Hand-over after Tuesday's visit. The customer is a specialist drone maker that sells through hobby dealers. They want a 3.5-inch ducted FPV quadcopter: the pilot flies by its live picture, often indoors or close to people. Plan on 2,000 a year.

**What it must do**
- Carry a 160 g action camera on the usual three-lug hinge: lugs 3 mm thick, gaps 3.2 mm, M5 screw. Customers land hard, so count on 10 g.
- Run on 14.8 V, which the dealers' chargers suit, and cruise at 150 W for 0.24 h without the action camera.
- Lift at least twice its weight with the action camera on. Any one rotor may pull 7 N by itself.
- Tilt the pilot's camera in flight, from 70° down to 55° up.
- Hold its place indoors, where there is no satellite signal.

**Limits**
- It goes ready to fly into a case compartment 240 mm square and 120 mm high.
- At most 530 g with battery, without the action camera.
- Dry weather, 0 to 35 °C. That includes waiting on the ground with the video link on.
- The battery ships by air, so the pack must pass UN 38.3.

**Dealers and owners**
- Battery changed without tools in 15 seconds.
- Broken propellers and ducts replaced with hex keys at the dealer's counter.
- Settings and updates over USB-C, without opening anything.

**Money and making**
They aim for a works cost of €340 complete, tooling included. They build drones in their own small plastics and metal shop and assemble by hand. Two limits came up: their presses do not fill hard-plastic walls below 1 mm, and there is no budget for a second mould where one could serve.

The designer's answer:

**What the brief comes down to**

With the action camera the craft may weigh 0.53 + 0.16 = 0.69 kg; I aim for 0.64 kg, or 6.3 N. Load cases:
- 7 N up at one motor.
- 0.16 kg × 10 g = 16 N at the action camera's hinge, down, and up on the rebound.
- 0.64 kg × 10 g = 63 N on the feet.

Axes: x to the craft's left, y to the rear, z up from the floor.

**1. Motors hang under the plate.** The propellers are 90 mm across. Standing on top, they would turn beside the battery and its cage, whose outer faces are 25 mm off the middle. With 44.9 mm to the blade tip and 51.3 mm from shaft to duct edge, the width is 2 × (25 + 44.9 + 51.3) = 242 mm before any clearance, over the 240 mm limit. Hung below, the blades pass under the battery. The shafts then stand 110 mm apart across and 105 mm lengthwise, and the craft is 212.6 × 207.6 mm.

**2. Battery on the deck.** The pack with its runners is 39 mm high. Under the bottom plate there are 14 mm, so carrying it there adds at least 25 mm of leg while camera, head and mount keep their height: 103 + 25 = 128 mm, over 120. It would also cover the downward sensors. On the deck it slides in from the rear.

**3. Routed plates, not a moulded frame.** A moulded frame needs one more large mould, which 2,000 craft a year at €340 would have to pay for. Sheet needs none. I choose phenolic laminate: aluminium of the same thickness weighs about twice as much. Only the bottom plate, which takes the landings, is glass-epoxy laminate. The centre plate is 3.5 mm thick, with a diagonal arm 5 mm wide to each motor. If that arm took the whole 7 N over 52.3 mm, the stress would be 366 N mm / 10.2 mm³ = 36 MPa, against about 100 MPa for the laminate. A 2 mm sheet of it would reach 110 MPa. A second strip from each motor to the nose or tail shares the load.

**4. Two double ducts from one mould.** Four single rings need joints between them. One moulding with two rings serves the left side, and turned by 180° the right. It is a polycarbonate channel with 1.2 mm walls. The blades clear the bore by about 1.9 mm. The link between the two rings also holds an antenna, pressed on by foam.

**5. Thrust, current and torque.** Four propellers sweep 0.0253 m². To make 16 N they need 257 W in ideal air. The pack gives 14.8 V × 40 A = 592 W, so 43% overall efficiency is enough. The speed controller holds the total to 40 A; the cells can give 20 × 2.42 = 48 A.

At 3,750 rpm/V a motor makes 2.55 mN m/A, so 0.025 N m at 10 A. The ideal need is 64 W / 4,500 rad/s = 0.014 N m at an estimated 43,000 rpm. Thrust pushes the bell toward its base through a shim and the lower bearing, so the shaft clip does not carry it.

**6. Camera tilt by direct drive.** A geared servo has torque to spare, but its play shows in the picture. The camera weighs about 18 g. With its centre 2 mm off the axis it needs 0.35 mN m, or 1.8 mN m in a 5 g turn; the motor gives 2 steadily and 5 at peak. A 683 bearing carries the other side. The camera sweeps a radius under 14 mm, and the yoke's base lies 19 mm below the axis. Stops at 95° down and 75° up give the reference at power-up; commands end at 80° and 65°. Four silicone dampers hang the yoke from the plate.

**7. Action camera load goes two ways.** The mount's three lugs pass up through slots in a 2 mm bridge.
- Down, its base rests on the cage's cross bar. Each half bar sees at most 8 N × 22 mm / 12.1 mm³ = 15 MPa; its glass-filled nylon bears about 100.
- Up, it pulls on the bridge: 16 × 55 / 4 = 220 N mm on 4.8 mm³ beside the middle slot, 46 MPa of the laminate's 100.

The mount is printed on its edge, so that layers run along the lugs and not across their roots.

**8. A battery that latches itself.** A strap is cheaper, but leaves the plug as a separate job. Here two skids run under hooks of the cage with 0.25 mm of play, the plug meets its socket at the tail, and two sprung barbs bite 1 mm past the cheeks' inner faces. Squeezing both flanks frees them, at an estimated 4 N each. Four flat cells stack to 28.8 mm. The case is flame-retardant PC-ABS, and the battery board has a 50 A fuse and cut-off switches.

**9. Heat from the video link.** The 6 W module presses a gap pad from 1.25 to 1.0 mm against an aluminium sheet: 6 W × 0.001 m / (6 W/mK × 0.000484 m²) = 2 K. The sheet lies under hexagonal vents in the centre plate, and 4.8 mm stay free under the battery. On stand-by the module falls to 2 W.

**10. Eyes underneath.** A bought stereo and infrared module holds position indoors. Its housing hangs 6 mm below the bottom plate, which leaves 8 mm to the floor. The USB-C socket looks down behind it.

**Leads**
- Three 1.5 mm leads per motor lie under its arm, held by cloth tape.
- The camera's lead leaves through the seam of its shells and hangs in a free loop beside the pivot.
- The main board's sockets for leads stand at its edges and open outward.

**Making**
- Laminate plates: routed, with slot corners round enough for a small cutter.
- Ducts, cage halves, yoke, shells, housings, board carrier, battery case and feet: injection-moulded with draft; hard-plastic walls are 1 mm or more. For this the ducts' top edge flares by only 0.55 mm, as 0.7 mm would leave 0.95 mm of wall under it. The small ribs in the battery's case and floor are 1.25 and 1.1 mm thick at the root; with 0.1 mm less their tips would be 0.95 mm. The propellers' screw holes are drilled after moulding, an added operation, because moulded holes would leave webs of 0.6 mm to fill. Propeller blades are at least 1.2 mm thick at their fullest and thin to about 0.4 mm only at their edges.
- Cage: parted in the middle of its cross bar, so each half leaves its mould sideways.
- Action camera mount and plug strap: printed PETG.
- Motor bases, caps, rings and shafts: turned, then milled or ground where needed.
- Standoffs: sawn from 5 mm aluminium bar and tapped M3.
- Bought: stators, magnets, bearings, tilt motor, camera, radio and sensor modules, cells, connectors, dampers, screws.

**Assembly and service**
1. Press the inserts into the centre plate; build the motors and screw them on.
2. Fit the heat sink, boards and carrier, tape the leads, and strap in the battery plug.
3. Hang the yoke, then fit the camera, pivot pin and clip, and the lower posts.
4. Close the cage round the head on the bench; screw it on from below.
5. Fit the upper posts, and the bridge with its mount.
6. Build the bottom plate with ducts, sensors and feet; fix it with four M3 screws.
7. Fit the propellers from below, two M2 screws each; slide in the battery.

For a broken duct, the same four screws let the underside down on its leads, and two more free the duct. Its antenna and foot move to the new one.

**Check against the brief**
- Size: met, 212.6 × 207.6 × 103 mm.
- Mass: not shown. The model's 481 g is 49 g under the limit, but lacks the boards' small components and the larger cells named below; both must be added before release.
- Twice the loaded weight: 16 / 6.3 = 2.5 by estimate; to be tested.
- 14.8 V: met, four cells in series.
- 0.24 h at 150 W: missed by seconds. 35.7 Wh / 150 W = 0.238 h, and that empties the pack with no landing reserve. Before release the pack needs cells of 36 Wh / 14.76 V = 2.44 Ah, plus a reserve still to be worked out; they cost weight and height, which must then be added up again. The model doesn't have these cells yet.
- 7 N at one rotor: the arm bears it by calculation; the thrust itself is to be tested.
- Action camera: hinge sizes met. At 10 g, straight up and down is met by calculation; forward, with its weight above the hinge, the bridge and cross bar must still be worked out, and it is to be tested.
- Landing on the feet: met by calculation at the end feet, even if one of them takes all 63 N and the ducts share none of it. The bottom plate then sees 63 × 24 / 12.4 = 122 MPa at the post, and at most 63 × 24 × 0.9 / 6.8 = 200 MPa across the USB socket's holes. Phenolic laminate would fail at about 100, so this one plate is glass-epoxy laminate, which at the same 2 mm bears about 300 MPa in bending and weighs 4 g more. The side feet stand on the ducts, and 63 N on one of those must be worked out before release. The landing is still to be tested.
- Tilt: met, 80° down and 65° up. With the camera level the ducts stand about 57° off its sight line, inside the 155° lens's view, so they show in the lower corners.
- Indoor hold: to be tested.
- Flying at 0 °C: not shown. Cold cells give less; their charge and current there must come from the maker, then a test.
- Waiting at 35 °C: to be tested. Without propeller wash the heat sink has little moving air: at about 10 W/m²K its two faces, 0.0045 m², would warm by 44 K on stand-by and 133 K at 6 W if all of it were free, but the centre plate and gap pad cover nearly half. The link must therefore wait at 2 W, if the module's maker allows well over 79 °C, or the sheet needs a fan.
- UN 38.3: to be tested.
- Battery change: needs no tools; the 15 seconds are to be tested.
- Hex-key repairs and USB-C from outside: met.
- Walls of 1 mm: missed only at the edges of the propeller blades, which thin to about 0.4 mm. By the customer's own limit these won't fill: unless a moulding test shows otherwise, the edges must grow to 1 mm or the propellers be bought in.
- One mould where one could serve: met for the ducts. Cage halves, catches and propellers are mirrored pairs, so each hand needs its own cavity.
- €340: not costed. Routed laminate, one duct mould for both sides and bought modules serve it.

design.py (build123d, millimetres) builds the pieces and their assembly, and ends with product, the parts list, where each made piece names the folder of its shop programs. Its other words: bodies: what moves as one, the first standing still; joins: how the copies of a body hold; joints: a tree, each at 0 in the pose drawn; stops: copies that meet at the end of a range; cables: drawn only; order: each copy with the way it comes from, and how far; show: about six seconds of the product at work; carries: the load of its use; yearly: how many are made in a year; spec: the ratings, loads, sizes and flows of such a product; drives: what moves each axis; tools: tool points with their payload; balances: it walks, flies, swims or balances. Part 1 of 3:

FILE: design.py
import functools
import math

from build123d import *


# ---- Layout: the nose points to -y, the craft's left is +x
MOTOR_X, MOTOR_Y = 55, 52.5
ARM_ANGLE, ARM_W = 54.5, 5
FOOT_FLOOR, POST_D = 1, 5
FOOT_POST, SIDE_POST, CORE_POST, TOP_POST = 13, 15, 25, 40
THIN_T, CENTRE_T, BRACKET_T, GUARD_H = 2, 3.5, 2.5, 10
BOTTOM_Z = FOOT_FLOOR + FOOT_POST
GUARD_Z = BOTTOM_Z + THIN_T
CENTRE_Z = GUARD_Z + CORE_POST
DECK_Z = CENTRE_Z + CENTRE_T
BRIDGE_Z = DECK_Z + TOP_POST
SIDE_POST_X, CORE_POST_Y, TOP_POST_X, BRIDGE_Y = 49.5, 35, 27.5, -20
END_FOOT_Y, SIDE_FOOT_X, GUARD_SCREW_X = 59, 74.5, 5.3
M16_CLEAR, M2_CLEAR, M3_CLEAR = 1.8, 2.2, 3.2
M16_CORE, M2_CORE, M3_CORE = 1.25, 1.6, 2.5
M2_SINK_D, M3_SINK_D = 4.48, 6.72  # ISO 10642 heads
CLINCH_HOLE_D = 4.2  # M3 self-clinching nut
POST_THREAD, POST_DRILLED = 6.5, 8.5
DRAFT = math.tan(math.radians(1))
SIDES = (1, -1)

# ---- Plates
MOTOR_PCD, SHAFT_RELIEF_D = 12, 5
VENT_PITCH, VENT_AF = 12.5, 10.5
DAMPERS = [(s * x, y) for x, y in ((23.5, -71.5), (17.5, -31)) for s in SIDES]
DAMPER_NECK_D, DAMPER_SEAT_D, DAMPER_SEAT = 3, 5.2, 1.4
CAGE_SCREWS = [(21, -57), (21, -41), (19.5, 41)]
STACK_SCREWS = [(25, 0), (0, 21.5), (-25, 0), (0, -21.5)]
INSERT_D, INSERT_FLANGE_D, INSERT_L = 3.2, 5, 4.3  # flush in the plate; below it they locate the heat sink
STRAP_X, STRAP_Y, STRAP_W, STRAP_H, LEAD_X = 9, 50.3, 5.4, 4.9, 3.8
TAIL_Y, PLUG_NECK, PLUG_NOSE, PLUG_REACH = 54, (12.4, 3.4), (11.6, 2.2), 5
VISION_SCREW_X, VISION_LENS_X, VISION_WINDOW_Y, VISION_EAR_T = 32.5, 20.5, -9.5, 2.4
USB_Y, USB_SCREW_X, SPARE_HOLE_X = 28, 7.3, 44.3
PLATE_COVE_R = 47.3

# ---- Guards
BORE_R, GUARD_FLAT, GUARD_INNER_R, GUARD_CORNER_R, GUARD_WALL = 46.75, 51.3, 50.8, 20, 1.2
LINK_X, WAIST_X, GUARD_BOSS_D, FOOT_SEAT_T = 98, 46.5, 5.6, 2
NOTCH_H, NOTCH_FOOT, NOTCH_TOP = 4.2, 29.5, 24.5
LIP_LIFT, LIP_ARC = 1.2, 190  # the duct's wall ends higher than the tabs, on the outer side
POCKET = [(77.5, 0, 3), (96.4, -19.5, 2), (96.4, 19.5, 2)]
FOAM_T, FOAM_HOLE_X, FOAM_HOLE_D, ANTENNA_X, ANTENNA_L = 8, 87, 4.5, 95.3, 22

# ---- Motor 1507, 12 slots and 14 poles; heights run from the mounting face toward the propeller
LEG_T, LEG_W, TUBE_D, COLLAR_D = 2.5, 3.8, 6.4, 7.4
STATOR_D, STATOR_AT, STATOR_H, SLOTS, POLES = 15, 5.3, 7, 12, 14
TUBE_END = STATOR_AT + STATOR_H
BELL_D, BELL_BORE, BELL_AT, BELL_END, AIR_GAP = 19, 17.6, 4.5, 13.2, 0.2
CAP_AT, CAP_ROOF, CAP_END, CAP_SEAT_D, CAP_HUB_D = 12.8, 14, 16, 12.5, 8
CAP_WINDOW_R, CAP_WINDOW_W, CAP_WINDOW_ARC, CAP_WINDOWS = 6.4, 2.5, 40, 4
SHAFT_D, PILOT_D, SHAFT_TAIL, MOTOR_LENGTH = 2, 1.5, -1.8, 18.45
SHIM_T = CAP_AT - TUBE_END  # one at each bearing; they leave 0.15 of end play
CLIP_AT, CLIP_T, CLIP_GROOVE_D, CLIP_GROOVE_W = -1.05, 0.4, 1.5, 0.5  # DIN 6799
BEARING_D, BEARING_W, BEARING_LAND_D = 5, 2.5, 4.2  # MR52ZZ
PRESS, SHAFT_PRESS, SHAFT_PLAY, GLUE_PLAY = 0.02, 0.01, 0.004, 0.04
PROP_SCREW_R, HUB_D, HUB_H, HUB_SEAT, BLADE_Z = 2.5, 12, 5.7, 0.7, 3.2
# Blade stations: radius, chord seen from above, sweep of its middle, blade angle, thickness; the root flattens out under the face that seats on the bell
BLADE = [(4, 6.6, 0, 12, 3.2), (9, 8.2, 0, 28, 2), (15, 11.2, 0.2, 26, 1.55), (22, 13.2, 0.4, 21, 1.35),
         (30, 13.2, 0.3, 18.5, 1.3), (38, 11.6, -0.2, 15, 1.25), (44.6, 8, -1.2, 13, 1.2)]
# The section, as shares of chord and thickness: a round nose and a trailing edge of 0.4; it stays full toward the tail so that it fills
AEROFOIL = [(0, 0.3), (0.012, 0.56), (0.04, 0.78), (0.12, 0.94), (0.3, 1), (0.6, 0.98), (0.85, 0.86), (0.95, 0.64), (1, 0.33)]
CAMBER = 0.05
# Rotors: name, side, end, way of turning seen from above, angle of the blades
ROTORS = [("front right", -1, -1, 1, 52), ("front left", 1, -1, -1, 46), ("rear right", -1, 1, -1, 54), ("rear left", 1, 1, 1, 50)]
TAPE_AT = 27.5

# ---- Cage, in the side view (y, z, corner radius)
CAGE_X, CAGE_T, CAGE_TOP = 22, 3, BRIDGE_Z - 0.1
CAGE = [(50, DECK_Z, 0.6), (12.4, CAGE_TOP, 12), (-47.6, CAGE_TOP, 14), (-78.3, 59, 9), (-77.3, 50.5, 3), (-70.6, DECK_Z, 3), (-33, DECK_Z, 3),
        (-22, 47, 2), (-17.5, 47, 1), (-17.5, 77.4, 3), (5, 77.4, 5), (36.2, DECK_Z, 0.6)]
CAGE_BROW = {2: (1.6, 1.3), 3: (1, 0.6)}  # corner: back and down at the outer face
CAGE_WINDOWS = [[(-23.5, 77, 1.6), (-49.5, 77, 3), (-46, 68, 4), (-39.8, 55, 2)],
                [(-53.8, 69.3, 2), (-65.3, 62, 2.5), (-60.8, 51, 3), (-45.5, 51, 2)],
                [(-22.6, 68.5, 0.6), (-34.8, 52, 1.2), (-32.5, 48.2, 1), (-22.6, 50.4, 1)]]
WING = [(-19, CAGE_TOP, 0.4), *CAGE[2:4], (-77.3, 50.5, 3), (-73.6, 47.2, 0), (-71.6, 48.2, 0), (-75, 51.4, 1), (-75.8, 58, 6.8),
        (-46.8, 82, 11.6), (-19, 82, 0.4)]
WING_EDGE = [(19.6, 90, 0), (19.6, 71, 8), (14.6, 60, 10), (14.6, 53.8, 4), (21.8, 45, 0)]  # x, z
CAGE_SCALLOP = [(-46, 43.5, 0.5), (-33.5, 43.5, 0.5), (-38.8, 52.6, 1.2)]
HEAD_SCREW_Y, HEAD_SCREW_Z = -52.3, 72.5
HEAD_PEG_Y, HEAD_PEG_Z, HEAD_PEG_D, HEAD_PEG_L = -33.4, 79.3, 2, 2  # sets the pitch of the head and its inertial unit
CATCH_Y, CATCH_Z, RAIL_SLOPE = 17.7, 74.1, 46.7
CAGE_SEATS, SEAT_REACH = [(4.4, 5), (4.4, 5), (7, 4.6)], 2.3  # width and height of the screw seats, and their reach inward of the screw

# ---- Action camera mount: three-lug standard, lugs 3 thick in gaps of 3.2, for an M5 screw
LUG_T, LUG_PITCH, LUG_W, LUG_HOLE_D, LUG_HOLE_Z, MOUNT_BASE_T = 3, 6.2, 13.2, 5.2, 96.4, 2
BAR_END, BAR_Y, BAR_Z = 0.1, -24, BRIDGE_Z - MOUNT_BASE_T - 1.1  # the cage's cross bar, which carries the mount

# ---- Gimbal and head
TILT_Y, TILT_Z, PITCH = -62, 55.5, 15
TILT_STOPS, TILT_COMMANDED = (-95, 75), (-80, 65)  # from level
STOP_IN, STOP_OUT, STOP_T = 6, 7.8, 3  # the lug on the camera's left side: from the axis, and behind the seam
CAMERA_LEAD_D, CAMERA_LEAD_UP = 1.3, 7.6  # the two shells grip the lead in their seam
YOKE_Z, YOKE_T, YOKE_IN, YOKE_OUT, TILT_SCREW_R = 34.5, 2, 14.3, 16.8, 2.5
YOKE_RIB_H, YOKE_RIBS, YOKE_RIB_ANGLE, YOKE_GATE_Y = 1.5, (14.5, -61.2), 52, -48
CAMERA_W, CAMERA_H, CAMERA_FRONT, CAMERA_BACK, CAMERA_WALL = 27, 21, 8, 9.5, 1.1
BEZEL_D, BEZEL_AT, LENS_D = 19.8, 10.3, 14.6
TILT_MOTOR_D, PIVOT_D, PIVOT_HEAD_D, PIVOT_HEAD_T, PIVOT_L, PIVOT_BEARING_D = 11.5, 3, 5, 0.6, 6.5, 7
PIVOT_PLAY, PIVOT_CLIP_AT, PIVOT_GROOVE_D, PIVOT_GROOVE_W = 0.02, 2.6, 2.3, 0.65  # DIN 6799
HEAD_X, HEAD_Z, HEAD_WALL, HEAD_CROWN_R, HEAD_CROWN_Y, HEAD_CROWN_Z = 19.3, 70, 1.1, 35.2, -33, 48
HEAD = [(HEAD_X, -30.5, 2), (-HEAD_X, -30.5, 2), (-HEAD_X, -56.5, 4), (HEAD_X, -56.5, 4)]
TRAY_T, TRAY_SCREW_X, TRAY_SCREW_Y, HEAD_CABLE = 1.2, 16.2, -33.6, (13.6, -42)

# ---- Board stack
BOARD_X, BOARD_Y, BOARD_SLANT = 29, 25.5, 33.5  # x + y along the slanted edges
BOARD = [(sx * x, sy * y, 2) for sx, sy in ((1, 1), (-1, 1), (-1, -1), (1, -1)) for x, y in ((BOARD_X, BOARD_SLANT - BOARD_X), (BOARD_SLANT - BOARD_Y, BOARD_Y))[::sx * sy]]
SINK_T, SPACER_H, MAIN_T, CARRIER_SEAT, ESC_T = 1, 4, 1, 5, 1.6
SINK_Z = CENTRE_Z - SINK_T
MAIN_Z = SINK_Z - SPACER_H - MAIN_T
CARRIER_Z = MAIN_Z - CARRIER_SEAT
ESC_Z = CARRIER_Z - ESC_T
NEST_PLAY, CARRIER_PIN_X, CARRIER_PIN_D, SINK_VENT_R, SINK_VENT_D = 0.15, 31, 2, 15, 5
STACK_LINK, LINK_PITCH, LINK_ROWS, HEADER_H = (-12.5, 0), 1.27, 5, 1.5  # two-row header between the boards
# Every socket stands at a slanted edge on top of the main board, open to the outside: side, end, place along the edge
SOCKETS = {"camera": (-1, -1, 0), "head": (1, -1, -0.5), "tilt": (1, -1, 10.1), "battery": (1, 1, 0.5), "vision": (1, 1, -7), "usb": (-1, 1, -7),
           "left antenna": (1, 1, 8), "right antenna": (-1, 1, 8)}
SOCKET_SET_BACK = 2.4  # from the board's edge to a socket's middle
VIDEO_W, VIDEO_H, GAP_PAD_T = 22, 3, 1.25  # the spacers squeeze the gap pad by a fifth
PHASE_PADS = [(24.2 - 4 * k, 6.6 + 4.1 * k) for k in range(3)]
SUPPLY_PAD, SUPPLY_HOLE_D = (5.6, 22.6), 2.4

# ---- Battery: four cells in series
PACK_X, PACK_FRONT, PACK_BACK, PACK_Z, PACK_TOP, PACK_NOSE_TOP, PACK_WALL = 21.8, -17.5, 61, 50.5, 83.5, 82.1, 1.3
PACK = [(PACK_X, PACK_FRONT, 3.2), (PACK_X, PACK_BACK, 4), (-PACK_X, PACK_BACK, 4), (-PACK_X, PACK_FRONT, 3.2)]
PACK_DRAFT = 0.6
PACK_FLOOR_T, CATCH_BITE, CATCH_RAMP = 1.2, 1, 1.5
CATCH_ROOT_T, CATCH_TIP_T, CATCH_FOOT_Z, CATCH_WELD, CATCH_FREE = 1.5, 1.15, 52.6, 3, 0.1  # above its weld the leaf stands free of the wall
RUNNER_X, RUNNER_W, RUNNER_ENDS, RUNNER_RAMP, SKID_X, SKID_T, HOOK_PLAY = 14, 1.2, (-14, 44), 2, 16.9, 1.3, 0.25
CELL_W, CELL_L, CELL_T, CELL_Y = 35, 65, 7.2, -14.5
TAB_X, TAB_W, TAB_T, TAB_FREE, TAB_OUT, TAB_SLOT = 12.5, 7, 0.3, 3, 1.5, (8, 1)  # the tabs pass through the board
CELL_PAD = (30, 48, 3.2)  # holds the cells down and lets them swell
PACK_BOARD = [(18.5, 0, 1.5), (18.5, 31.4, 1.5), (-18.5, 31.4, 1.5), (-18.5, 0, 1.5)]
PACK_BOARD_Y, PACK_BOARD_T = CELL_Y + CELL_L + TAB_FREE, 1.6
SOCKET_W, SOCKET_T, SOCKET_H, SOCKET_PIN_Z = 15, 4, 5, 2.8
SOCKET_PINS = [(-4.6, 4, 0.6), (4.6, 4, 0.6), (-0.9, 0.5, 0.5), (0.9, 0.5, 0.5)]  # x, width, thickness: two blades and two data pins
SOCKET_Y, PLUG_Z = PACK_BOARD_Y + PACK_BOARD_T + SOCKET_T / 2, CENTRE_Z - PLUG_NECK[1] / 2
BUTTON_Z, BUTTON_D, TAIL_RECESS = 73, 9, 0.25
BUTTON_WEB, BUTTON_LIP, BUTTON_CAP_H, BUTTON_STEM_D, BUTTON_REACH = 0.55, 0.7, 0.6, 3.2, 2.15
PACK_SEAM = [(24.3, 79.8, 0), (54, 79.8, 0.5), (56.6, 77.2, 0.5), (56.6, 51.5, 0), (56.1, 51.5, 0), (56.1, 77, 0.3), (53.8, 79.3, 0.3), (24.3, 79.3, 0),
             (24.3, 73.5, 0.4), (22.8, 73.5, 0.4), (16.8, 79.8, 0.2)]  # a groove round the flank, which ends in a pocket over the rail
CATCH_RIBS = [(41.7, 63), (36.9, 63)]


# ---- Sketch helpers
def outline(corners, inset=0):
    """A face through corners (u, v, radius), drawn in by inset all round."""
    points = [Vector(u, v) for u, v, _ in corners]
    count = len(points)
    way = math.copysign(1, sum(a.cross(b).Z for a, b in zip(points, points[1:] + points[:1])))
    ends = []
    for k, (_, _, radius) in enumerate(corners):
        come, go = (points[k] - points[k - 1]).normalized(), (points[(k + 1) % count] - points[k]).normalized()
        turn = math.atan2(come.cross(go).Z, come.dot(go))
        left = Vector(-come.Y - go.Y, come.X + go.X).normalized()
        tip = points[k] + left * (way * inset / math.cos(turn / 2))
        radius = radius and max(radius - inset * way * math.copysign(1, turn), 0.2)
        reach, rise = radius * abs(math.tan(turn / 2)), radius * (1 / math.cos(turn / 2) - 1)
        ends.append((tip - come * reach, tip + left * math.copysign(rise, turn), tip + go * reach))
    edges = []
    for (start, middle, end), following in zip(ends, ends[1:] + ends[:1]):
        if (end - start).length > 1e-6:
            edges.append(Edge.make_three_point_arc(start, middle, end))
        if (following[0] - end).length > 1e-6:
            edges.append(Edge.make_line(end, following[0]))
    face = Face(Wire(edges))
    return face if face.normal_at().Z > 0 else -face


def layers(corners, *levels, plane=Plane.XY):
    """The outline at each (height, inset), for a loft."""
    return [plane.offset(height) * outline(corners, inset) for height, inset in levels]


def drafted(corners, start, end, plane=Plane.XY, slope=DRAFT):
    """The outline at start, and at end where the draft has drawn it in."""
    return layers(corners, (start, 0), (end, abs(end - start) * slope), plane=plane)


def oblong(u, v, width, height, radius=0, angle=0):
    c, s = math.cos(math.radians(angle)), math.sin(math.radians(angle))
    return [(u + (a * width * c - b * height * s) / 2, v + (a * width * s + b * height * c) / 2, radius) for a, b in ((1, -1), (1, 1), (-1, 1), (-1, -1))]


def both_sides(half):
    return half + [(-x, y, r) for x, y, r in reversed(half)]


def both_ends(half):
    return half + [(x, -y, r) for x, y, r in reversed(half)]


def section(*points):
    """A half section through (radius, height) or (radius, height, corner radius), to revolve about Z."""
    return Plane.XZ * outline([(*p, 0)[:3] for p in points])


def pin(diameter, start, end, slope=DRAFT):
    """A round pin or boss along Z that narrows from start to end."""
    return Solid.revolve(section((0, start), (diameter / 2, start), (diameter / 2 - abs(end - start) * slope, end), (0, end)), 360, Axis.Z)


def on_arm(along, across, radius=0):
    """A place by the rear left motor: outward along its arm, and across it."""
    c, s = math.cos(math.radians(ARM_ANGLE)), math.sin(math.radians(ARM_ANGLE))
    return MOTOR_X + along * c + across * s, MOTOR_Y + along * s - across * c, radius


def on_edge(sx, sy, along, inward):
    """A place by a slanted edge of the boards: along it toward the craft's side, and inward from it."""
    return sx * (BOARD_SLANT / 2 + (along - inward) * math.sqrt(0.5)), sy * (BOARD_SLANT / 2 - (along + inward) * math.sqrt(0.5))


LOW = (Align.CENTER, Align.CENTER, Align.MIN)
QUARTERS = [(a, b) for a in SIDES for b in SIDES]
LEG_OFFSET = MOTOR_PCD / 2 * math.sqrt(0.5)
MOTOR_SCREWS = [(sx * x, sy * y) for sx, sy in QUARTERS for x, y, _ in (on_arm(a * LEG_OFFSET, b * LEG_OFFSET) for a, b in QUARTERS)]
MOTOR_AXES = [(sx * MOTOR_X, sy * MOTOR_Y) for sx, sy in QUARTERS]
SIDE_POSTS = [(s * SIDE_POST_X, 0) for s in SIDES]
CORE_POSTS = [(0, s * CORE_POST_Y) for s in SIDES]
TOP_POSTS = [(s * TOP_POST_X, BRIDGE_Y) for s in SIDES]
END_FEET = [(0, s * END_FOOT_Y) for s in SIDES]
SIDE_FEET = [(s * SIDE_FOOT_X, 0) for s in SIDES]
GUARD_SCREWS = [(sx * GUARD_SCREW_X, sy * MOTOR_Y) for sx, sy in QUARTERS]
CAGE_HOLES = [(s * x, y) for x, y in CAGE_SCREWS for s in SIDES]
STRAP_SCREWS = [(s * STRAP_X, STRAP_Y) for s in SIDES]
VISION_SCREWS = [(s * VISION_SCREW_X, 0) for s in SIDES]
USB_SCREWS = [(s * USB_SCREW_X, USB_Y) for s in SIDES]
SPARE_HOLES = [(s * SPARE_HOLE_X, 0) for s in SIDES]
CARRIER_PINS = [(s * CARRIER_PIN_X, 0) for s in SIDES]


# ---- Laminate plates
def centre_plate_shapes():
    """The plate's outline, then its windows."""
    pad = [(50.6, 55, 2), on_arm(9.7, -9.7, 2.9), on_arm(5.6, 0, 3), on_arm(9.7, 9.7, 2.9), on_arm(0, 5.6, 3),
           on_arm(-8.2, 8.9, 2.9), on_arm(-7.6, ARM_W / 2, 1.2)]
    spur = [on_arm(-52.3, ARM_W / 2, 2), (42, 3.3, 20), (SIDE_POST_X + 3.3, 3.3, 3.2)]
    tail = [(12, TAIL_Y, 2), (16.5, 47, 1.5), (22.5, 47, 1.5), (30, 55, 6)]
    nose = [(24.6, -55, 1.5), (24.6, -65, 3), (28.2, -68.5, 3), (28.2, -76.3, 4.2), (19.6, -76.3, 3.5), (17.5, -73.2, 2),
            (11.5, -72, 1.5), (11.5, -67.6, 1.5), (17.6, -66.4, 1.2), (17.6, -48, 3)]
    corner = on_arm(-4.9, -ARM_W / 2, 2.5)
    rear_window = [corner, (32, corner[1], 4), (24.5, 42.5, 2), (20, 33, 6), on_arm(-56.7, -ARM_W / 2, 1.5)]
    front_window = [(x, -y, r) for x, y, r in [corner, (24.6, corner[1], 1.5), (24.6, 34, 4), (22.5, 24.2, 1.2), on_arm(-36.5, -ARM_W / 2, 1.2)]]
    windows = [[(s * x, y, r) for x, y, r in w] for w in (rear_window, front_window, oblong(8.3, -34, 8.6, 18, 3)) for s in SIDES]
    polar = lambda r, angle: (r * math.cos(math.radians(angle)), r * math.sin(math.radians(angle)))
    cell = [polar(VENT_AF / math.sqrt(3), 60 * k) for k in range(6)]
    vents = [[(x + u, y + v, 1.2) for u, v in cell] for x, y in [(0, 0)] + [polar(VENT_PITCH, 30 + 60 * k) for k in range(6)]]
    return [outline(c) for c in [both_sides(tail + both_ends(pad + spur) + nose)] + windows + vents]


def make_centre_plate():
    rim, *windows = centre_plate_shapes()
    with BuildPart() as plate:
        extrude(rim, CENTRE_T)
        extrude(windows, CENTRE_T, mode=Mode.SUBTRACT)
        top = lambda places: Locations(*[(x, y, CENTRE_T) for x, y in places])
        for places, diameter in ((MOTOR_SCREWS, M2_CLEAR), (MOTOR_AXES, SHAFT_RELIEF_D), (SIDE_POSTS + TOP_POSTS, M3_CLEAR),
                                 (CAGE_HOLES, M16_CLEAR), (SPARE_HOLES + STRAP_SCREWS, M2_CLEAR)):
            with top(places):
                Hole(diameter / 2)
        with top(CORE_POSTS):
            CounterSinkHole(M3_CLEAR / 2, M3_SINK_D / 2, counter_sink_angle=90)
        for places, diameter in ((DAMPERS, DAMPER_NECK_D), (STACK_SCREWS, INSERT_D)):
            with top(places):
                CounterBoreHole(diameter / 2, DAMPER_SEAT_D / 2, DAMPER_SEAT)
    return plate.part


def bottom_plate_shapes():
    x, y = MOTOR_X - PLATE_COVE_R, MOTOR_Y - PLATE_COVE_R
    quarter = [(3.9, END_FOOT_Y + 4.2, 3.6), (4.4, 57.2, 1.2), (x + 0.4, 55.6, 2), (x + 0.4, y + 0.4, 45), (54.2, y + 0.4, 1)]
    opening = both_sides([(2, -14, 1.5), (13, -3, 2), (13, 0, 2), (5, 6.2, 1.5)])
    return [outline(c) for c in (both_sides(both_ends(quarter)), opening, oblong(0, USB_Y, 9.3, 3.6, 1.7))]


def make_bottom_plate():
    rim, *windows = bottom_plate_shapes()
    with BuildPart() as plate:
        extrude(rim, THIN_T)
        extrude(windows, THIN_T, mode=Mode.SUBTRACT)
        with Locations(*GUARD_SCREWS, *SIDE_POSTS, *CORE_POSTS, *SPARE_HOLES):
            Hole(M3_CLEAR / 2)
        with Locations(*VISION_SCREWS):
            Hole(M2_CLEAR / 2)
        with Locations(*[(x, y, THIN_T) for x, y in END_FEET]):
            CounterSinkHole(M3_CLEAR / 2, M3_SINK_D / 2, counter_sink_angle=90)
        with Locations(*[Location((x, y, 0), (180, 0, 0)) for x, y in USB_SCREWS]):
            CounterSinkHole(M2_CLEAR / 2, M2_SINK_D / 2, counter_sink_angle=90)
    return plate.part


def bridge_shapes():
    rim = both_sides(both_ends([(23.4, 10.3, 1), (TOP_POST_X + 2.9, 2.6, 2)]))
    return [outline(rim)] + [outline(oblong(k * LUG_PITCH, 0, LUG_T + 0.2, LUG_W + 0.2, 1.1)) for k in (-1, 0, 1)]


def make_bridge():
    rim, *slots = bridge_shapes()
    with BuildPart() as plate:
        extrude(rim, THIN_T)
        extrude(slots, THIN_T, mode=Mode.SUBTRACT)
        with GridLocations(2 * TOP_POST_X, 1, 2, 1):
            Hole(M3_CLEAR / 2)
    return plate.part


def bracket_shapes():
    return [outline(oblong(0, 0, 2 * GUARD_SCREW_X + 7.4, 7.6, 3.4))]


def make_guard_bracket():
    with BuildPart() as plate:
        extrude(bracket_shapes(), BRACKET_T)
        with GridLocations(2 * GUARD_SCREW_X, 1, 2, 1):
            Hole(CLINCH_HOLE_D / 2)
    return plate.part


# ---- Guards, antennas and feet
def guard_corners():
    reach = GUARD_FLAT / math.cos(math.radians(22.5))
    ring = [(MOTOR_X + reach * math.cos(math.radians(a)), MOTOR_Y + reach * math.sin(math.radians(a)), GUARD_CORNER_R) for a in (-22.5, 22.5, 67.5, 112.5)]
    x, diagonal = MOTOR_X - GUARD_INNER_R, GUARD_FLAT * math.sqrt(2)
    link = (LINK_X, LINK_X - MOTOR_X + MOTOR_Y - diagonal, 2)
    sweep = math.acos((MOTOR_X - WAIST_X) / GUARD_INNER_R)
    cove = [(x, MOTOR_Y - GUARD_INNER_R * math.tan(sweep / 2), GUARD_INNER_R - 3), (WAIST_X, MOTOR_Y - GUARD_INNER_R * math.sin(sweep), 0)]
    return both_ends([link, *ring, (x, MOTOR_Y + diagonal - GUARD_INNER_R, GUARD_CORNER_R), *cove])


GUARD_BOSSES = [(SIDE_POST_X, 0), (GUARD_SCREW_X, MOTOR_Y), (GUARD_SCREW_X, -MOTOR_Y)]


@functools.cache
def guard_skin():
    """Two rings and their link as seen from above, before the channel is cored out from below."""
    with BuildPart() as skin:
        loft(drafted(guard_corners(), 0, GUARD_H), ruled=True)
        fillet(skin.edges().group_by(Axis.Z)[-1], 1.3)
        with Locations(*GUARD_BOSSES):
            add(pin(GUARD_BOSS_D, 0, GUARD_H))
        flare = section((0, -1), (BORE_R - DRAFT, -1), (BORE_R + 0.14, GUARD_H - 2, 3), (BORE_R + 0.55, GUARD_H), (BORE_R + 0.55, GUARD_H + 1), (0, GUARD_H + 1))
        with Locations(*[(MOTOR_X, s * MOTOR_Y) for s in SIDES]):
            add(Solid.revolve(flare, 360, Axis.Z), mode=Mode.SUBTRACT)
        loft(layers(POCKET, (0, 0), (GUARD_H, -GUARD_H * DRAFT)), ruled=True, mode=Mode.SUBTRACT)
        with Locations((SIDE_FOOT_X, 0)):
            add(pin(6.2, GUARD_H, FOOT_SEAT_T), mode=Mode.SUBTRACT)
    return skin.part


def make_guard():
    roof = GUARD_H - 1.2
    with BuildPart() as channel:
        loft(layers(guard_corners(), (0, GUARD_WALL), (roof, GUARD_WALL + roof * DRAFT)), ruled=True)
        loft(layers(POCKET, (roof, -GUARD_WALL - roof * DRAFT), (0, -GUARD_WALL)), ruled=True, mode=Mode.SUBTRACT)
        for s in SIDES:
            with Locations((MOTOR_X, s * MOTOR_Y)):
                add(pin(2 * (BORE_R + GUARD_WALL + roof * DRAFT), roof, 0), mode=Mode.SUBTRACT)
            for angle in (-22.5, 22.5, 67.5, 112.5, 157.5):
                rib = Plane((MOTOR_X, s * MOTOR_Y, 0)).rotated((0, 0, s * angle))
                loft(drafted(oblong(BORE_R + 4.5, 0, 8, 1.3), roof, 4.6, rib), ruled=True, mode=Mode.SUBTRACT)
        with Locations(*GUARD_BOSSES):
            add(pin(GUARD_BOSS_D + 0.6, roof, 0), mode=Mode.SUBTRACT)
        with Locations((SIDE_FOOT_X, 0)):
            add(pin(8.4, roof, 0), mode=Mode.SUBTRACT)
    with BuildPart() as guard:
        add(guard_skin())
        add(channel.part, mode=Mode.SUBTRACT)
        notch = both_sides([(NOTCH_FOOT / 2 + 0.6, -1, 0), (NOTCH_TOP / 2, NOTCH_H, 1.2)])
        for s in SIDES:
            for angle in (0, 45, 90, 135):
                way = Vector(1, 0, 0).rotate(Axis.Z, s * angle)
                flat = Plane(Vector(MOTOR_X, s * MOTOR_Y, 0) + way * (GUARD_FLAT - 2.6), x_dir=Vector(0, 0, 1).cross(way), z_dir=way)
                extrude(flat * outline(notch), 4, dir=way, mode=Mode.SUBTRACT)
            lip = section((BORE_R - 1, -1), (BORE_R + GUARD_WALL + 0.5, -1), (BORE_R + GUARD_WALL + 0.5, LIP_LIFT), (BORE_R - 1, LIP_LIFT))
            with Locations(Location((MOTOR_X, s * MOTOR_Y, 0), (0, 0, s * 67.5 - LIP_ARC / 2))):
                add(Solid.revolve(lip, LIP_ARC, Axis.Z), mode=Mode.SUBTRACT)
        with Locations(*GUARD_BOSSES, (SIDE_FOOT_X, 0)):
            add(pin(M3_CLEAR + 0.2, 0, GUARD_H, DRAFT * 0.6), mode=Mode.SUBTRACT)
        with Locations((WAIST_X - 2.3, 0)):
            Box(4.2, 9, 2, align=LOW, mode=Mode.SUBTRACT)  # way for the antenna lead
    return guard.part


def foam_corners():
    (apex, _, _), _, (base, half, _) = POCKET
    face = ANTENNA_X + 0.3
    wing = [(face - 2, 1.5, 0.5), (face, 1.5, 0), (face, ANTENNA_L / 2, 0), (base + 0.4, ANTENNA_L / 2, 0), (base + 0.4, half + 0.9, 2.4)]
    return wing + [(apex - 0.5, 0, 3.4)] + [(x, -y, r) for x, y, r in reversed(wing)]


def make_antenna_foam():
    with BuildPart() as foam:
        extrude(outline(foam_corners()), FOAM_T)
        with Locations((FOAM_HOLE_X, 0)):
            Hole(FOAM_HOLE_D / 2)
    return foam.part


def make_antenna():
    with BuildPart() as antenna:
        Box(1.1, ANTENNA_L, 7.6, align=(Align.MIN, Align.CENTER, Align.MIN))
    return antenna.part


def make_standoff(length):
    """M3 round standoff: short ones are tapped through, long ones from both ends."""
    with BuildPart() as post:
        Cylinder(POST_D / 2, length, align=LOW)
        chamfer(post.edges().filter_by(GeomType.CIRCLE), 0.3)
        if length <= SIDE_POST:
            Hole(1.5)
        else:
            point = POST_DRILLED + 0.3 * M3_CORE
            hole = section((0, 0), (1.5, 0), (1.5, POST_THREAD), (M3_CORE / 2, POST_THREAD), (M3_CORE / 2, POST_DRILLED), (0, point))
            with Locations((0, 0, 0), Location((0, 0, length), (180, 0, 0))):
                add(Solid.revolve(hole, 360, Axis.Z), mode=Mode.SUBTRACT)
    return post.part


FOOT_D, FOOT_H = 8, 8


def make_foot():
    with BuildPart() as foot:
        revolve(section((0, 0), (FOOT_D / 2 - 0.1, 0, 0.6), (FOOT_D / 2, FOOT_H), (POST_D / 2 + 0.2, FOOT_H), (POST_D / 2 - 0.1, FOOT_H - 0.5),
                        (POST_D / 2 - 0.1, FOOT_FLOOR), (0, FOOT_FLOOR)))
        with PolarLocations(FOOT_D / 2 + 0.45, 10):
            add(pin(1.6, 0, FOOT_H, 0.005), mode=Mode.SUBTRACT)
    return foot.part


# ---- Motors and propellers
def motor_legs():
    reach, half = MOTOR_PCD / 2 + LEG_W / 2, LEG_W / 2
    corners = [Vector(u, v).rotate(Axis.Z, 45 + 90 * k) for k in range(4) for u, v in ((reach, -half), (reach, half), (half + 0.5, half + 0.5))]
    return outline([(p.X, p.Y, 1.6) for p in corners])


def make_motor_base():
    tube, bore = (TUBE_D - GLUE_PLAY) / 2, BEARING_D / 2
    with BuildPart() as base:
        extrude(motor_legs(), LEG_T)
        revolve(section((0, LEG_T), (COLLAR_D / 2, LEG_T), (COLLAR_D / 2, STATOR_AT), (tube, STATOR_AT), (tube, TUBE_END - 0.2), (tube - 0.2, TUBE_END), (0, TUBE_END)))
        Hole(BEARING_LAND_D / 2)
        with Locations((0, 0, 0), (0, 0, TUBE_END - BEARING_W)):
            Cylinder(bore, BEARING_W, align=LOW, mode=Mode.SUBTRACT)
        with PolarLocations(MOTOR_PCD / 2, 4, 45):
            Hole(1)
    return base.part


def make_stator():
    with BuildPart() as stack:
        with BuildSketch(Plane.XY.offset(STATOR_AT)):
            Circle(STATOR_D / 2)
            Circle(STATOR_D / 2 - 0.5, mode=Mode.SUBTRACT)
            with PolarLocations(STATOR_D / 2, SLOTS, 180 / SLOTS):
                Rectangle(2, 0.8, mode=Mode.SUBTRACT)
            with PolarLocations(5.5, SLOTS):
                Rectangle(3.4, 1)
            Circle(4.1)
            Circle(TUBE_D / 2, mode=Mode.SUBTRACT)
        extrude(amount=STATOR_H)
    return stack.part


def make_winding():
    """Twelve coils, linked at the base end, with the sleeved joint to the three leads."""
    middle = STATOR_AT + STATOR_H / 2
    with BuildPart() as coil:
        loft([Plane.YZ.offset(r) * outline(oblong(0, middle, w, STATOR_H + w - 0.3, w / 2 - 0.1)) for r, w in ((4.3, 2.1), (6.8, 2.7))], ruled=True)
        with Locations((0, 0, middle)):
            Box(20, 1, STATOR_H, mode=Mode.SUBTRACT)
    with BuildPart() as winding:
        with PolarLocations(0, SLOTS):
            add(coil.part)
        revolve(section((4.4, STATOR_AT - 1.2), (5.2, STATOR_AT - 1.2), (5.2, STATOR_AT - 0.5), (4.4, STATOR_AT - 0.5)))
        with Locations((6, 0, 0.3)):
            Box(1.4, 3.8, STATOR_AT - 1, align=LOW)
    return winding.part


def make_magnet():
    inside, outside = STATOR_D / 2 + AIR_GAP, (BELL_BORE - GLUE_PLAY) / 2
    with BuildPart() as magnet:
        revolve(section((inside, STATOR_AT), (outside, STATOR_AT), (outside, TUBE_END), (inside, TUBE_END)), revolution_arc=0.84 * 360 / POLES)
    return magnet.part


def make_flux_ring():
    with BuildPart() as ring:
        with Locations((0, 0, BELL_AT)):
            Cylinder(BELL_D / 2, BELL_END - BELL_AT, align=LOW)
        chamfer(ring.edges().filter_by(GeomType.CIRCLE), 0.2)
        Hole(BELL_BORE / 2)
    return ring.part


CAP_RIM, CAP_ROOM_D = BELL_END + 0.5, 15.6


def make_bell_cap():
    spigot = (BELL_BORE + PRESS) / 2
    with BuildPart() as cap:
        revolve(section((0, CAP_AT), (CAP_HUB_D / 2, CAP_AT), (CAP_HUB_D / 2, CAP_ROOF), (CAP_ROOM_D / 2, CAP_ROOF), (CAP_ROOM_D / 2, TUBE_END),
                        (spigot - 0.15, TUBE_END), (spigot, TUBE_END + 0.15), (spigot, BELL_END), (BELL_D / 2 - 0.2, BELL_END), (BELL_D / 2 - 0.2, CAP_RIM),
                        (CAP_SEAT_D / 2 + 1, CAP_END - 0.5), (CAP_SEAT_D / 2, CAP_END), (0, CAP_END)))
        Hole(SHAFT_D / 2)
        with PolarLocations(PROP_SCREW_R, 2):
            Hole(1)
        with BuildSketch(Plane.XY.offset(CAP_END)):
            for k in range(CAP_WINDOWS):
                SlotArc(Edge.make_circle(CAP_WINDOW_R, Plane.XY.rotated((0, 0, 360 / CAP_WINDOWS * (k + 0.5))), -CAP_WINDOW_ARC / 2, CAP_WINDOW_ARC / 2), CAP_WINDOW_W)
        extrude(amount=CAP_AT - CAP_END, mode=Mode.SUBTRACT)
    return cap.part


def make_motor_shaft():
    r, seat, groove = (SHAFT_D - SHAFT_PLAY) / 2, (SHAFT_D + SHAFT_PRESS) / 2, CLIP_GROOVE_D / 2
    with BuildPart() as shaft:
        revolve(section((0, SHAFT_TAIL), (r - 0.15, SHAFT_TAIL), (r, SHAFT_TAIL + 0.15), (r, CLIP_AT), (groove, CLIP_AT), (groove, CLIP_AT + CLIP_GROOVE_W),
                        (r, CLIP_AT + CLIP_GROOVE_W), (r, CAP_AT), (seat, CAP_AT), (seat, CAP_END), (PILOT_D / 2, CAP_END),
                        (PILOT_D / 2, MOTOR_LENGTH - 0.2), (PILOT_D / 2 - 0.2, MOTOR_LENGTH), (0, MOTOR_LENGTH)))
    return shaft.part


def make_ring(bore, outside, width):
    """Bearing rings, shims, spacers and panes."""
    with BuildPart() as ring:
        Cylinder(outside / 2, width, align=LOW)
        Hole(bore / 2)
    return ring.part


def make_e_clip(groove, outside, thickness):
    with BuildPart() as clip:
        add(make_ring(groove, outside, thickness))
        with Locations((outside / 2, 0)):
            Box(outside, 0.84 * groove, 2, mode=Mode.SUBTRACT)
    return clip.part


def blade_line(station, hand, fullness, beyond=0):
    """Points across one blade station, from the trailing edge to the nose: its camber line (fullness 0), its back (1) or its face (-1)."""
    radius, chord, sweep, angle, thickness = station
    points = []
    for x, swell in reversed(AEROFOIL):
        u = (1 - 2 * x) * (1 + 2 * beyond / chord)
        half = thickness * swell / 2 / math.cos(math.radians(angle))
        rise = u * chord / 2 * math.tan(math.radians(angle)) + CAMBER * chord * (0.6 - u * u)
        points.append(Vector(radius, hand * (sweep + u * chord / 2), BLADE_Z + rise + fullness * half))
    return points


def make_propeller(hand):
    """90 x 63 mm, four aerofoil blades that flare into the hub; hand 1 turns anticlockwise seen from the motor."""
    stations = []
    for station in BLADE:
        back, face = blade_line(station, hand, 1), blade_line(station, hand, -1)[::-1]
        stations.append(Wire([Edge.make_spline(back), Edge.make_line(back[-1], face[0]), Edge.make_spline(face), Edge.make_line(face[-1], back[0])]))
    with BuildPart() as propeller:
        add(pin(HUB_D, 0, HUB_H))
        with PolarLocations(0, 4):
            add(Solid.make_loft(stations))
        Hole((PILOT_D + 0.05) / 2)
        Cylinder(1.2, HUB_SEAT, align=LOW, mode=Mode.SUBTRACT)
        with PolarLocations(PROP_SCREW_R, 2, 45):
            Hole(M2_CLEAR / 2)  # drilled after moulding
            Cylinder(1.85, HUB_SEAT, align=LOW, mode=Mode.SUBTRACT)
        with PolarLocations(3.2, 2, 135):
            add(pin(2.8, HUB_H, 1.4), mode=Mode.SUBTRACT)  # cored hub
    return propeller.part


PHASE_D = 1.5


def make_lead_tape():
    with BuildPart() as tape:
        room = oblong(0, (CENTRE_T - PHASE_D - 0.1) / 2, ARM_W, CENTRE_T + PHASE_D + 0.1)
        extrude(Plane.YZ * outline([(u, v, 0.02) for u, v, _ in room], -0.4), 3, both=True)
        extrude(Plane.YZ * outline(room), 3, both=True, mode=Mode.SUBTRACT)
    return tape.part


# ---- Cage, mount and plug strap
def cheek(share):
    """The cage's outline, with its brow drawn back by a share of the bevel."""
    return [(y + share * CAGE_BROW.get(k, (0, 0))[0], z - share * CAGE_BROW.get(k, (0, 0))[1], r) for k, (y, z, r) in enumerate(CAGE)]


@functools.cache
def cage_moulding():
    """The left cheek with its battery rail and half of the cross bar."""
    wall = Plane.YZ.offset(CAGE_X)
    with BuildPart() as wing:
        loft(layers(WING, (0, 0.1), (-8, 0.1 + 8 * DRAFT), plane=wall), ruled=True)
        extrude(Plane.XZ * outline(WING_EDGE + [(10, 45, 0), (10, 90, 0)]), 90, both=True, mode=Mode.SUBTRACT)
    with BuildPart() as cage:
        loft([*layers(CAGE, (0, 0), plane=wall), *layers(cheek(0.35), (CAGE_T / 2, 0.4), plane=wall), *layers(cheek(1), (CAGE_T, 1.4), plane=wall)])
        for window in CAGE_WINDOWS:
            loft(layers(window, (0, 0.3), (CAGE_T - 1, 0.2), (CAGE_T, -0.5), plane=wall), ruled=True, mode=Mode.SUBTRACT)
        add(wing.part)
        loft(drafted(oblong(BAR_Y, BAR_Z, 12.6, 2.4, 0.5), 0, BAR_END - CAGE_X, wall, DRAFT * 0.55), ruled=True)
        for (x, y), (width, height) in zip(CAGE_SCREWS, CAGE_SEATS):
            seat = [(y - width / 2, DECK_Z, 0), (y + width / 2, DECK_Z, 0), (y + width / 2, DECK_Z + height, 1.5), (y - width / 2, DECK_Z + height, 1.5)]
            extrude(wall * outline(seat), x - SEAT_REACH - CAGE_X, dir=(1, 0, 0))
            extrude(wall * outline(seat), 1.5, dir=(1, 0, 0))
        x, y = DAMPERS[0]
        cap = [(CAGE_X - 2.5, y - 4.3, 2), (CAGE_X, y - 4.6, 0), (x + 4.5, y - 4.5, 4.3), (x + 4.5, y + 4.5, 4.3), (CAGE_X, y + 4.6, 0), (CAGE_X - 2.5, y + 4.3, 2)]
        loft(layers([c if k in (2, 3) else (*c[:2], 0) for k, c in enumerate(cap)], (DECK_Z, 0), (DECK_Z + 2.6, 0.1), (DECK_Z + 4.4, 1.4)), ruled=True)
        screw = Plane((CAGE_X, HEAD_SCREW_Y, HEAD_SCREW_Z), z_dir=(1, 0, 0)).location
        with Locations(screw):
            add(pin(5, 0, HEAD_X - CAGE_X))
            add(pin(3.8, CAGE_T + 0.1, 1.3), mode=Mode.SUBTRACT)
            Cylinder(M16_CLEAR / 2, 10, mode=Mode.SUBTRACT)
        with Locations(Plane((HEAD_X, HEAD_PEG_Y, HEAD_PEG_Z), z_dir=(-1, 0, 0)).location):
            add(pin(4, HEAD_X - CAGE_X, 0))
            peg = (HEAD_PEG_D - 0.06) / 2
            add(Solid.revolve(section((0, 0), (peg, 0), (peg, HEAD_PEG_L - 0.4), (peg - 0.3, HEAD_PEG_L), (0, HEAD_PEG_L)), 360, Axis.Z))
        (x, y), (width, height), under = CAGE_SCREWS[-1], CAGE_SEATS[-1], DECK_Z + SKID_T + HOOK_PLAY
        hook = [(y - width / 2, under, 0.3), (y + width / 2 - 2.4, under, 1), (y + width / 2, under + 1.3, 0), (y + width / 2, DECK_Z + height, 1.5), (y - width / 2, DECK_Z + height, 1.5)]
        extrude(Plane.YZ.offset(x - SEAT_REACH) * outline(hook), RUNNER_X + RUNNER_W / 2 + 0.4 - x + SEAT_REACH, dir=(1, 0, 0))  # holds the battery's skid down
        for scallop in (CAGE_SCALLOP, oblong(CATCH_Y + 1.2, CATCH_Z + 1.1, 7.6, 6.4, 0.8, -RAIL_SLOPE)):
            loft(layers(scallop, (CAGE_T - 1.2, 0), (CAGE_T + 0.1, -0.6), plane=wall), ruled=True, mode=Mode.SUBTRACT)
        extrude(wall * outline(oblong(CATCH_Y - 0.15, CATCH_Z - 0.15, 6.4, 2.4, 0.4, -RAIL_SLOPE)), CAGE_T + 1, dir=(1, 0, 0), mode=Mode.SUBTRACT)
    return cage.part


def make_cage(side):
    with BuildPart() as cage:
        add(cage_moulding())
        with Locations(*[(x, y, DECK_Z) for x, y in CAGE_SCREWS]):
            Cylinder(0.8, 6, align=LOW, mode=Mode.SUBTRACT)
        if side < 0:
            mirror(about=Plane.YZ, mode=Mode.REPLACE)
    return cage.part


def make_camera_mount():
    hole = LUG_HOLE_Z - BRIDGE_Z
    with BuildPart() as mount:
        for k in (-1, 0, 1):
            with BuildPart() as lug:
                with BuildSketch(Plane.YZ.offset(k * LUG_PITCH)):
                    Rectangle(LUG_W, hole, align=(Align.CENTER, Align.MIN))
                    with Locations((0, hole)):
                        Circle(LUG_W / 2)
                extrude(amount=LUG_T / 2, both=True)
                chamfer([e for f in lug.faces().filter_by(Axis.X) for e in f.edges() if e.center().Z > 0.1], 0.7)
        extrude(outline(oblong(0, 0, 26, LUG_W, 1)), -MOUNT_BASE_T)
        with Locations((0, 0, hole)):
            Cylinder(LUG_HOLE_D / 2, 30, rotation=(0, 90, 0), mode=Mode.SUBTRACT)
    return mount.part


LEAD_D = 2.8


def make_plug_strap():
    with BuildPart() as strap:
        extrude(outline(oblong(0, 0, 2 * STRAP_X + STRAP_W, STRAP_W, 2.6)), STRAP_H)
        with GridLocations(2 * STRAP_X, 1, 2, 1):
            Hole(M2_CLEAR / 2 + 0.1)
        extrude(Plane.XZ * outline(oblong(0, STRAP_H, PLUG_NECK[0] + 0.3, 2 * PLUG_NECK[1], 0.5)), 4, both=True, mode=Mode.SUBTRACT)
    return strap.part


PAD_D, PAD_T = 5.5, 1


def make_aluminium_pad():
    with BuildPart() as pad:
        add(make_ring(M16_CLEAR, PAD_D, PAD_T))
        chamfer(pad.edges().filter_by(GeomType.CIRCLE).group_by(Axis.Z)[-1].sort_by(SortBy.RADIUS)[-1], 0.4)
    return pad.part


# ---- Gimbal
YOKE_AXIS = TILT_Z - YOKE_Z


def swung(pitch, up, back):
    """Where a point of the camera's side stands on the yoke, as a corner (y, z), when the camera looks up by pitch."""
    c, s = math.cos(math.radians(pitch)), math.sin(math.radians(pitch))
    return TILT_Y + up * s + back * c, YOKE_AXIS + up * c - back * s, 0


def yoke_arm(side, profile):
    """A side view, cut from between the arm's two drafted faces."""
    lean = YOKE_AXIS * DRAFT * 0.52
    with BuildPart(mode=Mode.PRIVATE) as arm:
        loft(layers(oblong(side * (YOKE_IN + YOKE_OUT) / 2, TILT_Y, YOKE_OUT - YOKE_IN, 24), (-YOKE_AXIS, -2 * lean), (2 * YOKE_AXIS, lean)), ruled=True)
        extrude(Plane.YZ * outline(profile), 20, both=True, mode=Mode.INTERSECT)
    return arm.part

@functools.cache
def yoke_skin():
    """The yoke before the room under its front stop is cored out from below."""
    (front_x, front_y), _, (rear_x, rear_y), _ = DAMPERS
    base = both_sides([(3.5, -41.5, 3), (rear_x + 0.5, rear_y + 5.6, 3.4), (rear_x + 5.4, rear_y + 0.2, 3.4), (12, -46, 4), (18.6, -54.5, 3), (18.8, -61.5, 3),
                       (front_x + 5.2, front_y - 0.5, 3.5), (front_x - 0.5, front_y - 5.4, 3.5), (5, -54, 4)])
    arm = [(TILT_Y - 3.6, YOKE_T, 0), (TILT_Y + 7, YOKE_T, 0), (TILT_Y + 3.2, YOKE_AXIS + 5.4, 2.8), (TILT_Y - 3.2, YOKE_AXIS + 5.4, 2.8)]
    down, up = TILT_STOPS
    front, rear = swung(down, STOP_OUT, 0), swung(up, STOP_OUT, STOP_T)
    stops = [(front[0] - 0.3, 0, 0), (TILT_Y, 0, 0), (rear[0] + 0.3, YOKE_T, 0), rear, swung(up, 0, STOP_T), swung(down, 0, 0), front]
    with BuildPart() as yoke:
        extrude(outline(base), YOKE_T)
        add([yoke_arm(1, stops), *(yoke_arm(s, arm) for s in SIDES)])
        for s in SIDES:
            leg = Plane((s * YOKE_RIBS[0], YOKE_RIBS[1], 0)).rotated((0, 0, -s * YOKE_RIB_ANGLE))
            loft(drafted(oblong(0, 0, 20.6, 5, 1.5), 0, -YOKE_RIB_H, leg), ruled=True)
            for k in (-1, 0, 1):
                loft(drafted(oblong(6.5 * k, 0, 5.4, 2.8, 0.6), -YOKE_RIB_H, 0, leg), ruled=True, mode=Mode.SUBTRACT)
        with Locations((0, YOKE_GATE_Y)):
            add(pin(3, 0, -YOKE_RIB_H))
        with Locations(*DAMPERS):
            Hole(DAMPER_NECK_D / 2)
    return yoke.part


@functools.cache
def yoke_moulding():
    room = [(TILT_Y - 10, -3, 0), (TILT_Y - 3.15, -3, 0), (TILT_Y - 3.45, YOKE_AXIS - 5, 1), (TILT_Y - 10, YOKE_AXIS - 2, 0)]
    with BuildPart() as yoke:
        add(yoke_skin())
        add(yoke_arm(1, room), mode=Mode.SUBTRACT)
    return yoke.part


YOKE_HOLES = [(1, TILT_SCREW_R, M16_CLEAR), (1, -TILT_SCREW_R, M16_CLEAR), (-1, 0, PIVOT_D)]  # side, height over the axis, diameter


def make_yoke():
    with BuildPart() as yoke:
        add(yoke_moulding())
        for x, z, diameter in YOKE_HOLES:
            with Locations((x * YOKE_OUT, TILT_Y, YOKE_AXIS + z)):
                Cylinder(diameter / 2, 6, rotation=(0, 90, 0), mode=Mode.SUBTRACT)
    return yoke.part


def make_damper():
    neck, top, gap = DAMPER_NECK_D / 2, CENTRE_T - DAMPER_SEAT, YOKE_Z + YOKE_T - CENTRE_Z
    with BuildPart() as damper:
        revolve(section((0.6, top + 1.2), (neck + 0.3, top + 1.2), (2.3, top + 0.5), (2.3, top), (neck, top), (neck, 0), (2.6, 0), (2.6, -0.7), (1.7, -1.2),
                        (3.3, gap / 2, 0.8), (1.7, gap + 1.2), (2.6, gap + 0.7), (2.6, gap), (neck, gap), (neck, gap - YOKE_T), (2.3, gap - YOKE_T),
                        (2.3, gap - YOKE_T - 0.4), (neck - 0.2, gap - YOKE_T - 1.1), (0.6, gap - YOKE_T - 1.1)))
    return damper.part


@functools.cache
def camera_body(depth, wall=0):
    """Half of the camera's housing, or the room inside it; Z points away from the tilt axis, which is X."""
    with BuildPart() as body:
        loft(layers(oblong(0, 0, CAMERA_W, CAMERA_H, 6), (0, wall), (depth - wall, wall + (depth - wall) * DRAFT)), ruled=True)
        fillet(body.edges().group_by(Axis.Z)[-1], 5 - wall)
        if depth == CAMERA_FRONT and wall:
            revolve(section((0, 0), (BEZEL_D / 2 - wall - 0.1, 0), (BEZEL_D / 2 - wall - 0.3, BEZEL_AT - 1.7), (0, BEZEL_AT - 1.7)))
        elif depth == CAMERA_FRONT:
            revolve(section((0, 0), (BEZEL_D / 2, 0), (BEZEL_D / 2 - 0.2, BEZEL_AT, 1), (LENS_D / 2 + 1.1, BEZEL_AT), (LENS_D / 2 + 0.6, BEZEL_AT - 0.5), (0, BEZEL_AT - 0.5)))
        elif not wall:
            loft(drafted(oblong(YOKE_IN, -(STOP_IN + STOP_OUT) / 2, 4.4, STOP_OUT - STOP_IN, 0.3), 0, STOP_T), ruled=True)
    return body.part


def make_camera_shell(depth):
    with BuildPart() as room:
        add(camera_body(depth, CAMERA_WALL))
        loft(drafted(oblong(-CAMERA_W / 2, 0, 6.6, 9.6), depth, 0), ruled=True, mode=Mode.SUBTRACT)  # bearing saddle
    with BuildPart() as shell:
        add(camera_body(depth))
        add(room.part, mode=Mode.SUBTRACT)
        for x, diameter in ((CAMERA_W / 2 - 2.5, TILT_MOTOR_D + GLUE_PLAY), (2.5 - CAMERA_W / 2, PIVOT_BEARING_D + GLUE_PLAY)):
            with Locations((x, 0, 0)):
                Cylinder(diameter / 2, 5.6, rotation=(0, 90, 0), mode=Mode.SUBTRACT)
        with Locations((-CAMERA_W / 2, CAMERA_LEAD_UP if depth == CAMERA_FRONT else -CAMERA_LEAD_UP, 0)):
            Cylinder(CAMERA_LEAD_D / 2, 8, rotation=(0, 90, 0), mode=Mode.SUBTRACT)
        if depth == CAMERA_FRONT:
            with Locations((0, 0, BEZEL_AT - 3)):
                Cylinder((LENS_D + GLUE_PLAY) / 2, 4, align=LOW, mode=Mode.SUBTRACT)
    return shell.part


def make_camera_module():
    """Lens barrel, holder and sensor board; Z is the line of sight."""
    with BuildPart() as module:
        revolve(section((0, 0), (5.5, 0), (5.5, 6.5), (LENS_D / 2, 7.2), (LENS_D / 2, BEZEL_AT - 0.1), (6.8, BEZEL_AT + 0.2), (6.2, BEZEL_AT + 0.2), (6.2, BEZEL_AT - 0.6), (0, BEZEL_AT - 0.6)))
        extrude(outline(oblong(0, 0, 13, 13, 2)), 2)
        extrude(outline(oblong(0, 0, 13, 13, 2)), -4.8)
        extrude(Plane.XY.offset(-4.8) * outline(oblong(0, 0, 14, 14, 1)), -1.4)
    return module.part


def make_lens(diameter, edge, crown):
    with BuildPart() as lens:
        with BuildSketch(Plane.XZ):
            with BuildLine():
                Polyline((0, edge + crown), (0, 0), (diameter / 2, 0), (diameter / 2, edge))
                TangentArc((0, edge + crown), (diameter / 2, edge), tangent=(1, 0))
            make_face()
        revolve()
    return lens.part


def make_tilt_stator():
    """Z points from the yoke's arm into the camera."""
    with BuildPart() as stator:
        revolve(section((0, 0), (5, 0), (5, 0.7), (4.2, 0.7), (4.2, 5.2), (0, 5.2)))
        with GridLocations(1, 2 * TILT_SCREW_R, 1, 2):
            Cylinder(0.8, 3.4, align=LOW, mode=Mode.SUBTRACT)
    return stator.part


def make_tilt_rotor():
    with BuildPart() as rotor:
        revolve(section((0, 5.25), (4.25, 5.25), (4.25, 0.8), (TILT_MOTOR_D / 2, 0.8), (TILT_MOTOR_D / 2, 6), (0, 6)))
    return rotor.part


def make_pivot_pin():
    r, groove, groove_end = (PIVOT_D - PIVOT_PLAY) / 2, PIVOT_GROOVE_D / 2, PIVOT_CLIP_AT + PIVOT_GROOVE_W
    with BuildPart() as pivot:
        revolve(section((0, -PIVOT_HEAD_T), (PIVOT_HEAD_D / 2, -PIVOT_HEAD_T), (PIVOT_HEAD_D / 2, 0), (r, 0), (r, PIVOT_CLIP_AT), (groove, PIVOT_CLIP_AT),
                        (groove, groove_end), (r, groove_end), (r, PIVOT_L - 0.3), (r - 0.3, PIVOT_L), (0, PIVOT_L)))
    return pivot.part


# ---- Head
def crown(radius):
    return Solid.make_cylinder(radius, 60, Plane((-30, HEAD_CROWN_Y, HEAD_CROWN_Z), z_dir=(1, 0, 0), x_dir=(0, 0, -1)))


@functools.cache
def head_body(wall=0):
    with BuildPart() as body:
        loft(layers(HEAD, (HEAD_Z, wall), (HEAD_Z + 15, wall + 15 * DRAFT)), ruled=True)
        add(crown(HEAD_CROWN_R - wall), mode=Mode.INTERSECT)
        top = body.faces().sort_by(Axis.Z)[-1]
        fillet(top.edges(), 1.6 - wall * 0.7)
        if not wall:
            with BuildPart():  # raised panel
                panel = both_sides([(15.8, -31.4, 2), (15.4, -53.4, 5.5)])
                loft(layers(panel, (HEAD_Z + 5, 0), (HEAD_Z + 15, 0.8)), ruled=True)
                add(crown(HEAD_CROWN_R + 0.7), mode=Mode.INTERSECT)
    return body.part


@functools.cache
def head_moulding():
    with BuildPart() as room:
        add(head_body(HEAD_WALL))
        for s in SIDES:
            loft(drafted(oblong(s * (HEAD_X - 1.5), HEAD_SCREW_Y - 1.3, 6.6, 7, 1), HEAD_Z + 15, HEAD_Z), ruled=True, mode=Mode.SUBTRACT)
            loft(drafted(oblong(s * (TRAY_SCREW_X + 1.4), TRAY_SCREW_Y + 1.4, 6.6, 6.6, 2), HEAD_Z + 15, HEAD_Z), ruled=True, mode=Mode.SUBTRACT)
    with BuildPart() as cover:
        add(head_body())
        add(room.part, mode=Mode.SUBTRACT)
    return cover.part


def make_head_cover():
    with BuildPart() as cover:
        add(head_moulding())
        for s in SIDES:
            with Locations((s * (HEAD_X - 2), HEAD_SCREW_Y, HEAD_SCREW_Z)):
                Cylinder(0.8, 6.4, rotation=(0, 90, 0), mode=Mode.SUBTRACT)
            with Locations((s * HEAD_X, HEAD_PEG_Y, HEAD_PEG_Z)):
                Cylinder(HEAD_PEG_D / 2, 2 * (HEAD_PEG_L + 0.4), rotation=(0, 90, 0), mode=Mode.SUBTRACT)
            with Locations((s * TRAY_SCREW_X, TRAY_SCREW_Y, HEAD_Z)):
                Cylinder(0.8, 4.4, align=LOW, mode=Mode.SUBTRACT)
                Cylinder(M16_CORE / 2, 6, align=LOW, mode=Mode.SUBTRACT)
    return cover.part


SENSOR_BOX, SENSOR_BOX_H = oblong(0, -40, 22, 13, 2), 6.4


def make_head_tray():
    """Z = 0 is the face under the cover's rim."""
    with BuildPart() as tray:
        loft(layers(both_sides([(HEAD_X - 0.3, -30.8, 2), (HEAD_X - 0.3, -55, 3)]), (0, 0), (-TRAY_T, 0.6)), ruled=True)
        loft(drafted(SENSOR_BOX, -TRAY_T, -TRAY_T - SENSOR_BOX_H), ruled=True)
        loft(layers(SENSOR_BOX, (0, HEAD_WALL), (-SENSOR_BOX_H, HEAD_WALL + SENSOR_BOX_H * DRAFT)), ruled=True, mode=Mode.SUBTRACT)
        with Locations(*[(s * TRAY_SCREW_X, TRAY_SCREW_Y) for s in SIDES]):
            Hole(M16_CLEAR / 2)
        extrude(outline(oblong(HEAD_CABLE[0] + 4.5, HEAD_CABLE[1], 12, 3, 1.4)), -TRAY_T, mode=Mode.SUBTRACT)  # the lead is laid in from the side
    return tray.part


def make_satellite_module():
    with BuildPart() as module:
        extrude(outline(both_sides([(13, -33, 1), (13, -37.5, 0), (16.5, -37.5, 1), (16.5, -49, 1), (13, -49, 0), (13, -52.5, 1)])), 1)
        extrude(outline(oblong(0, -42.4, 18, 18, 1.5)), 5)
    return module.part


def make_block(width, depth, height):
    """Shielded modules and pads."""
    with BuildPart() as block:
        extrude(outline(oblong(0, 0, width, depth, 0.8)), height)
    return block.part
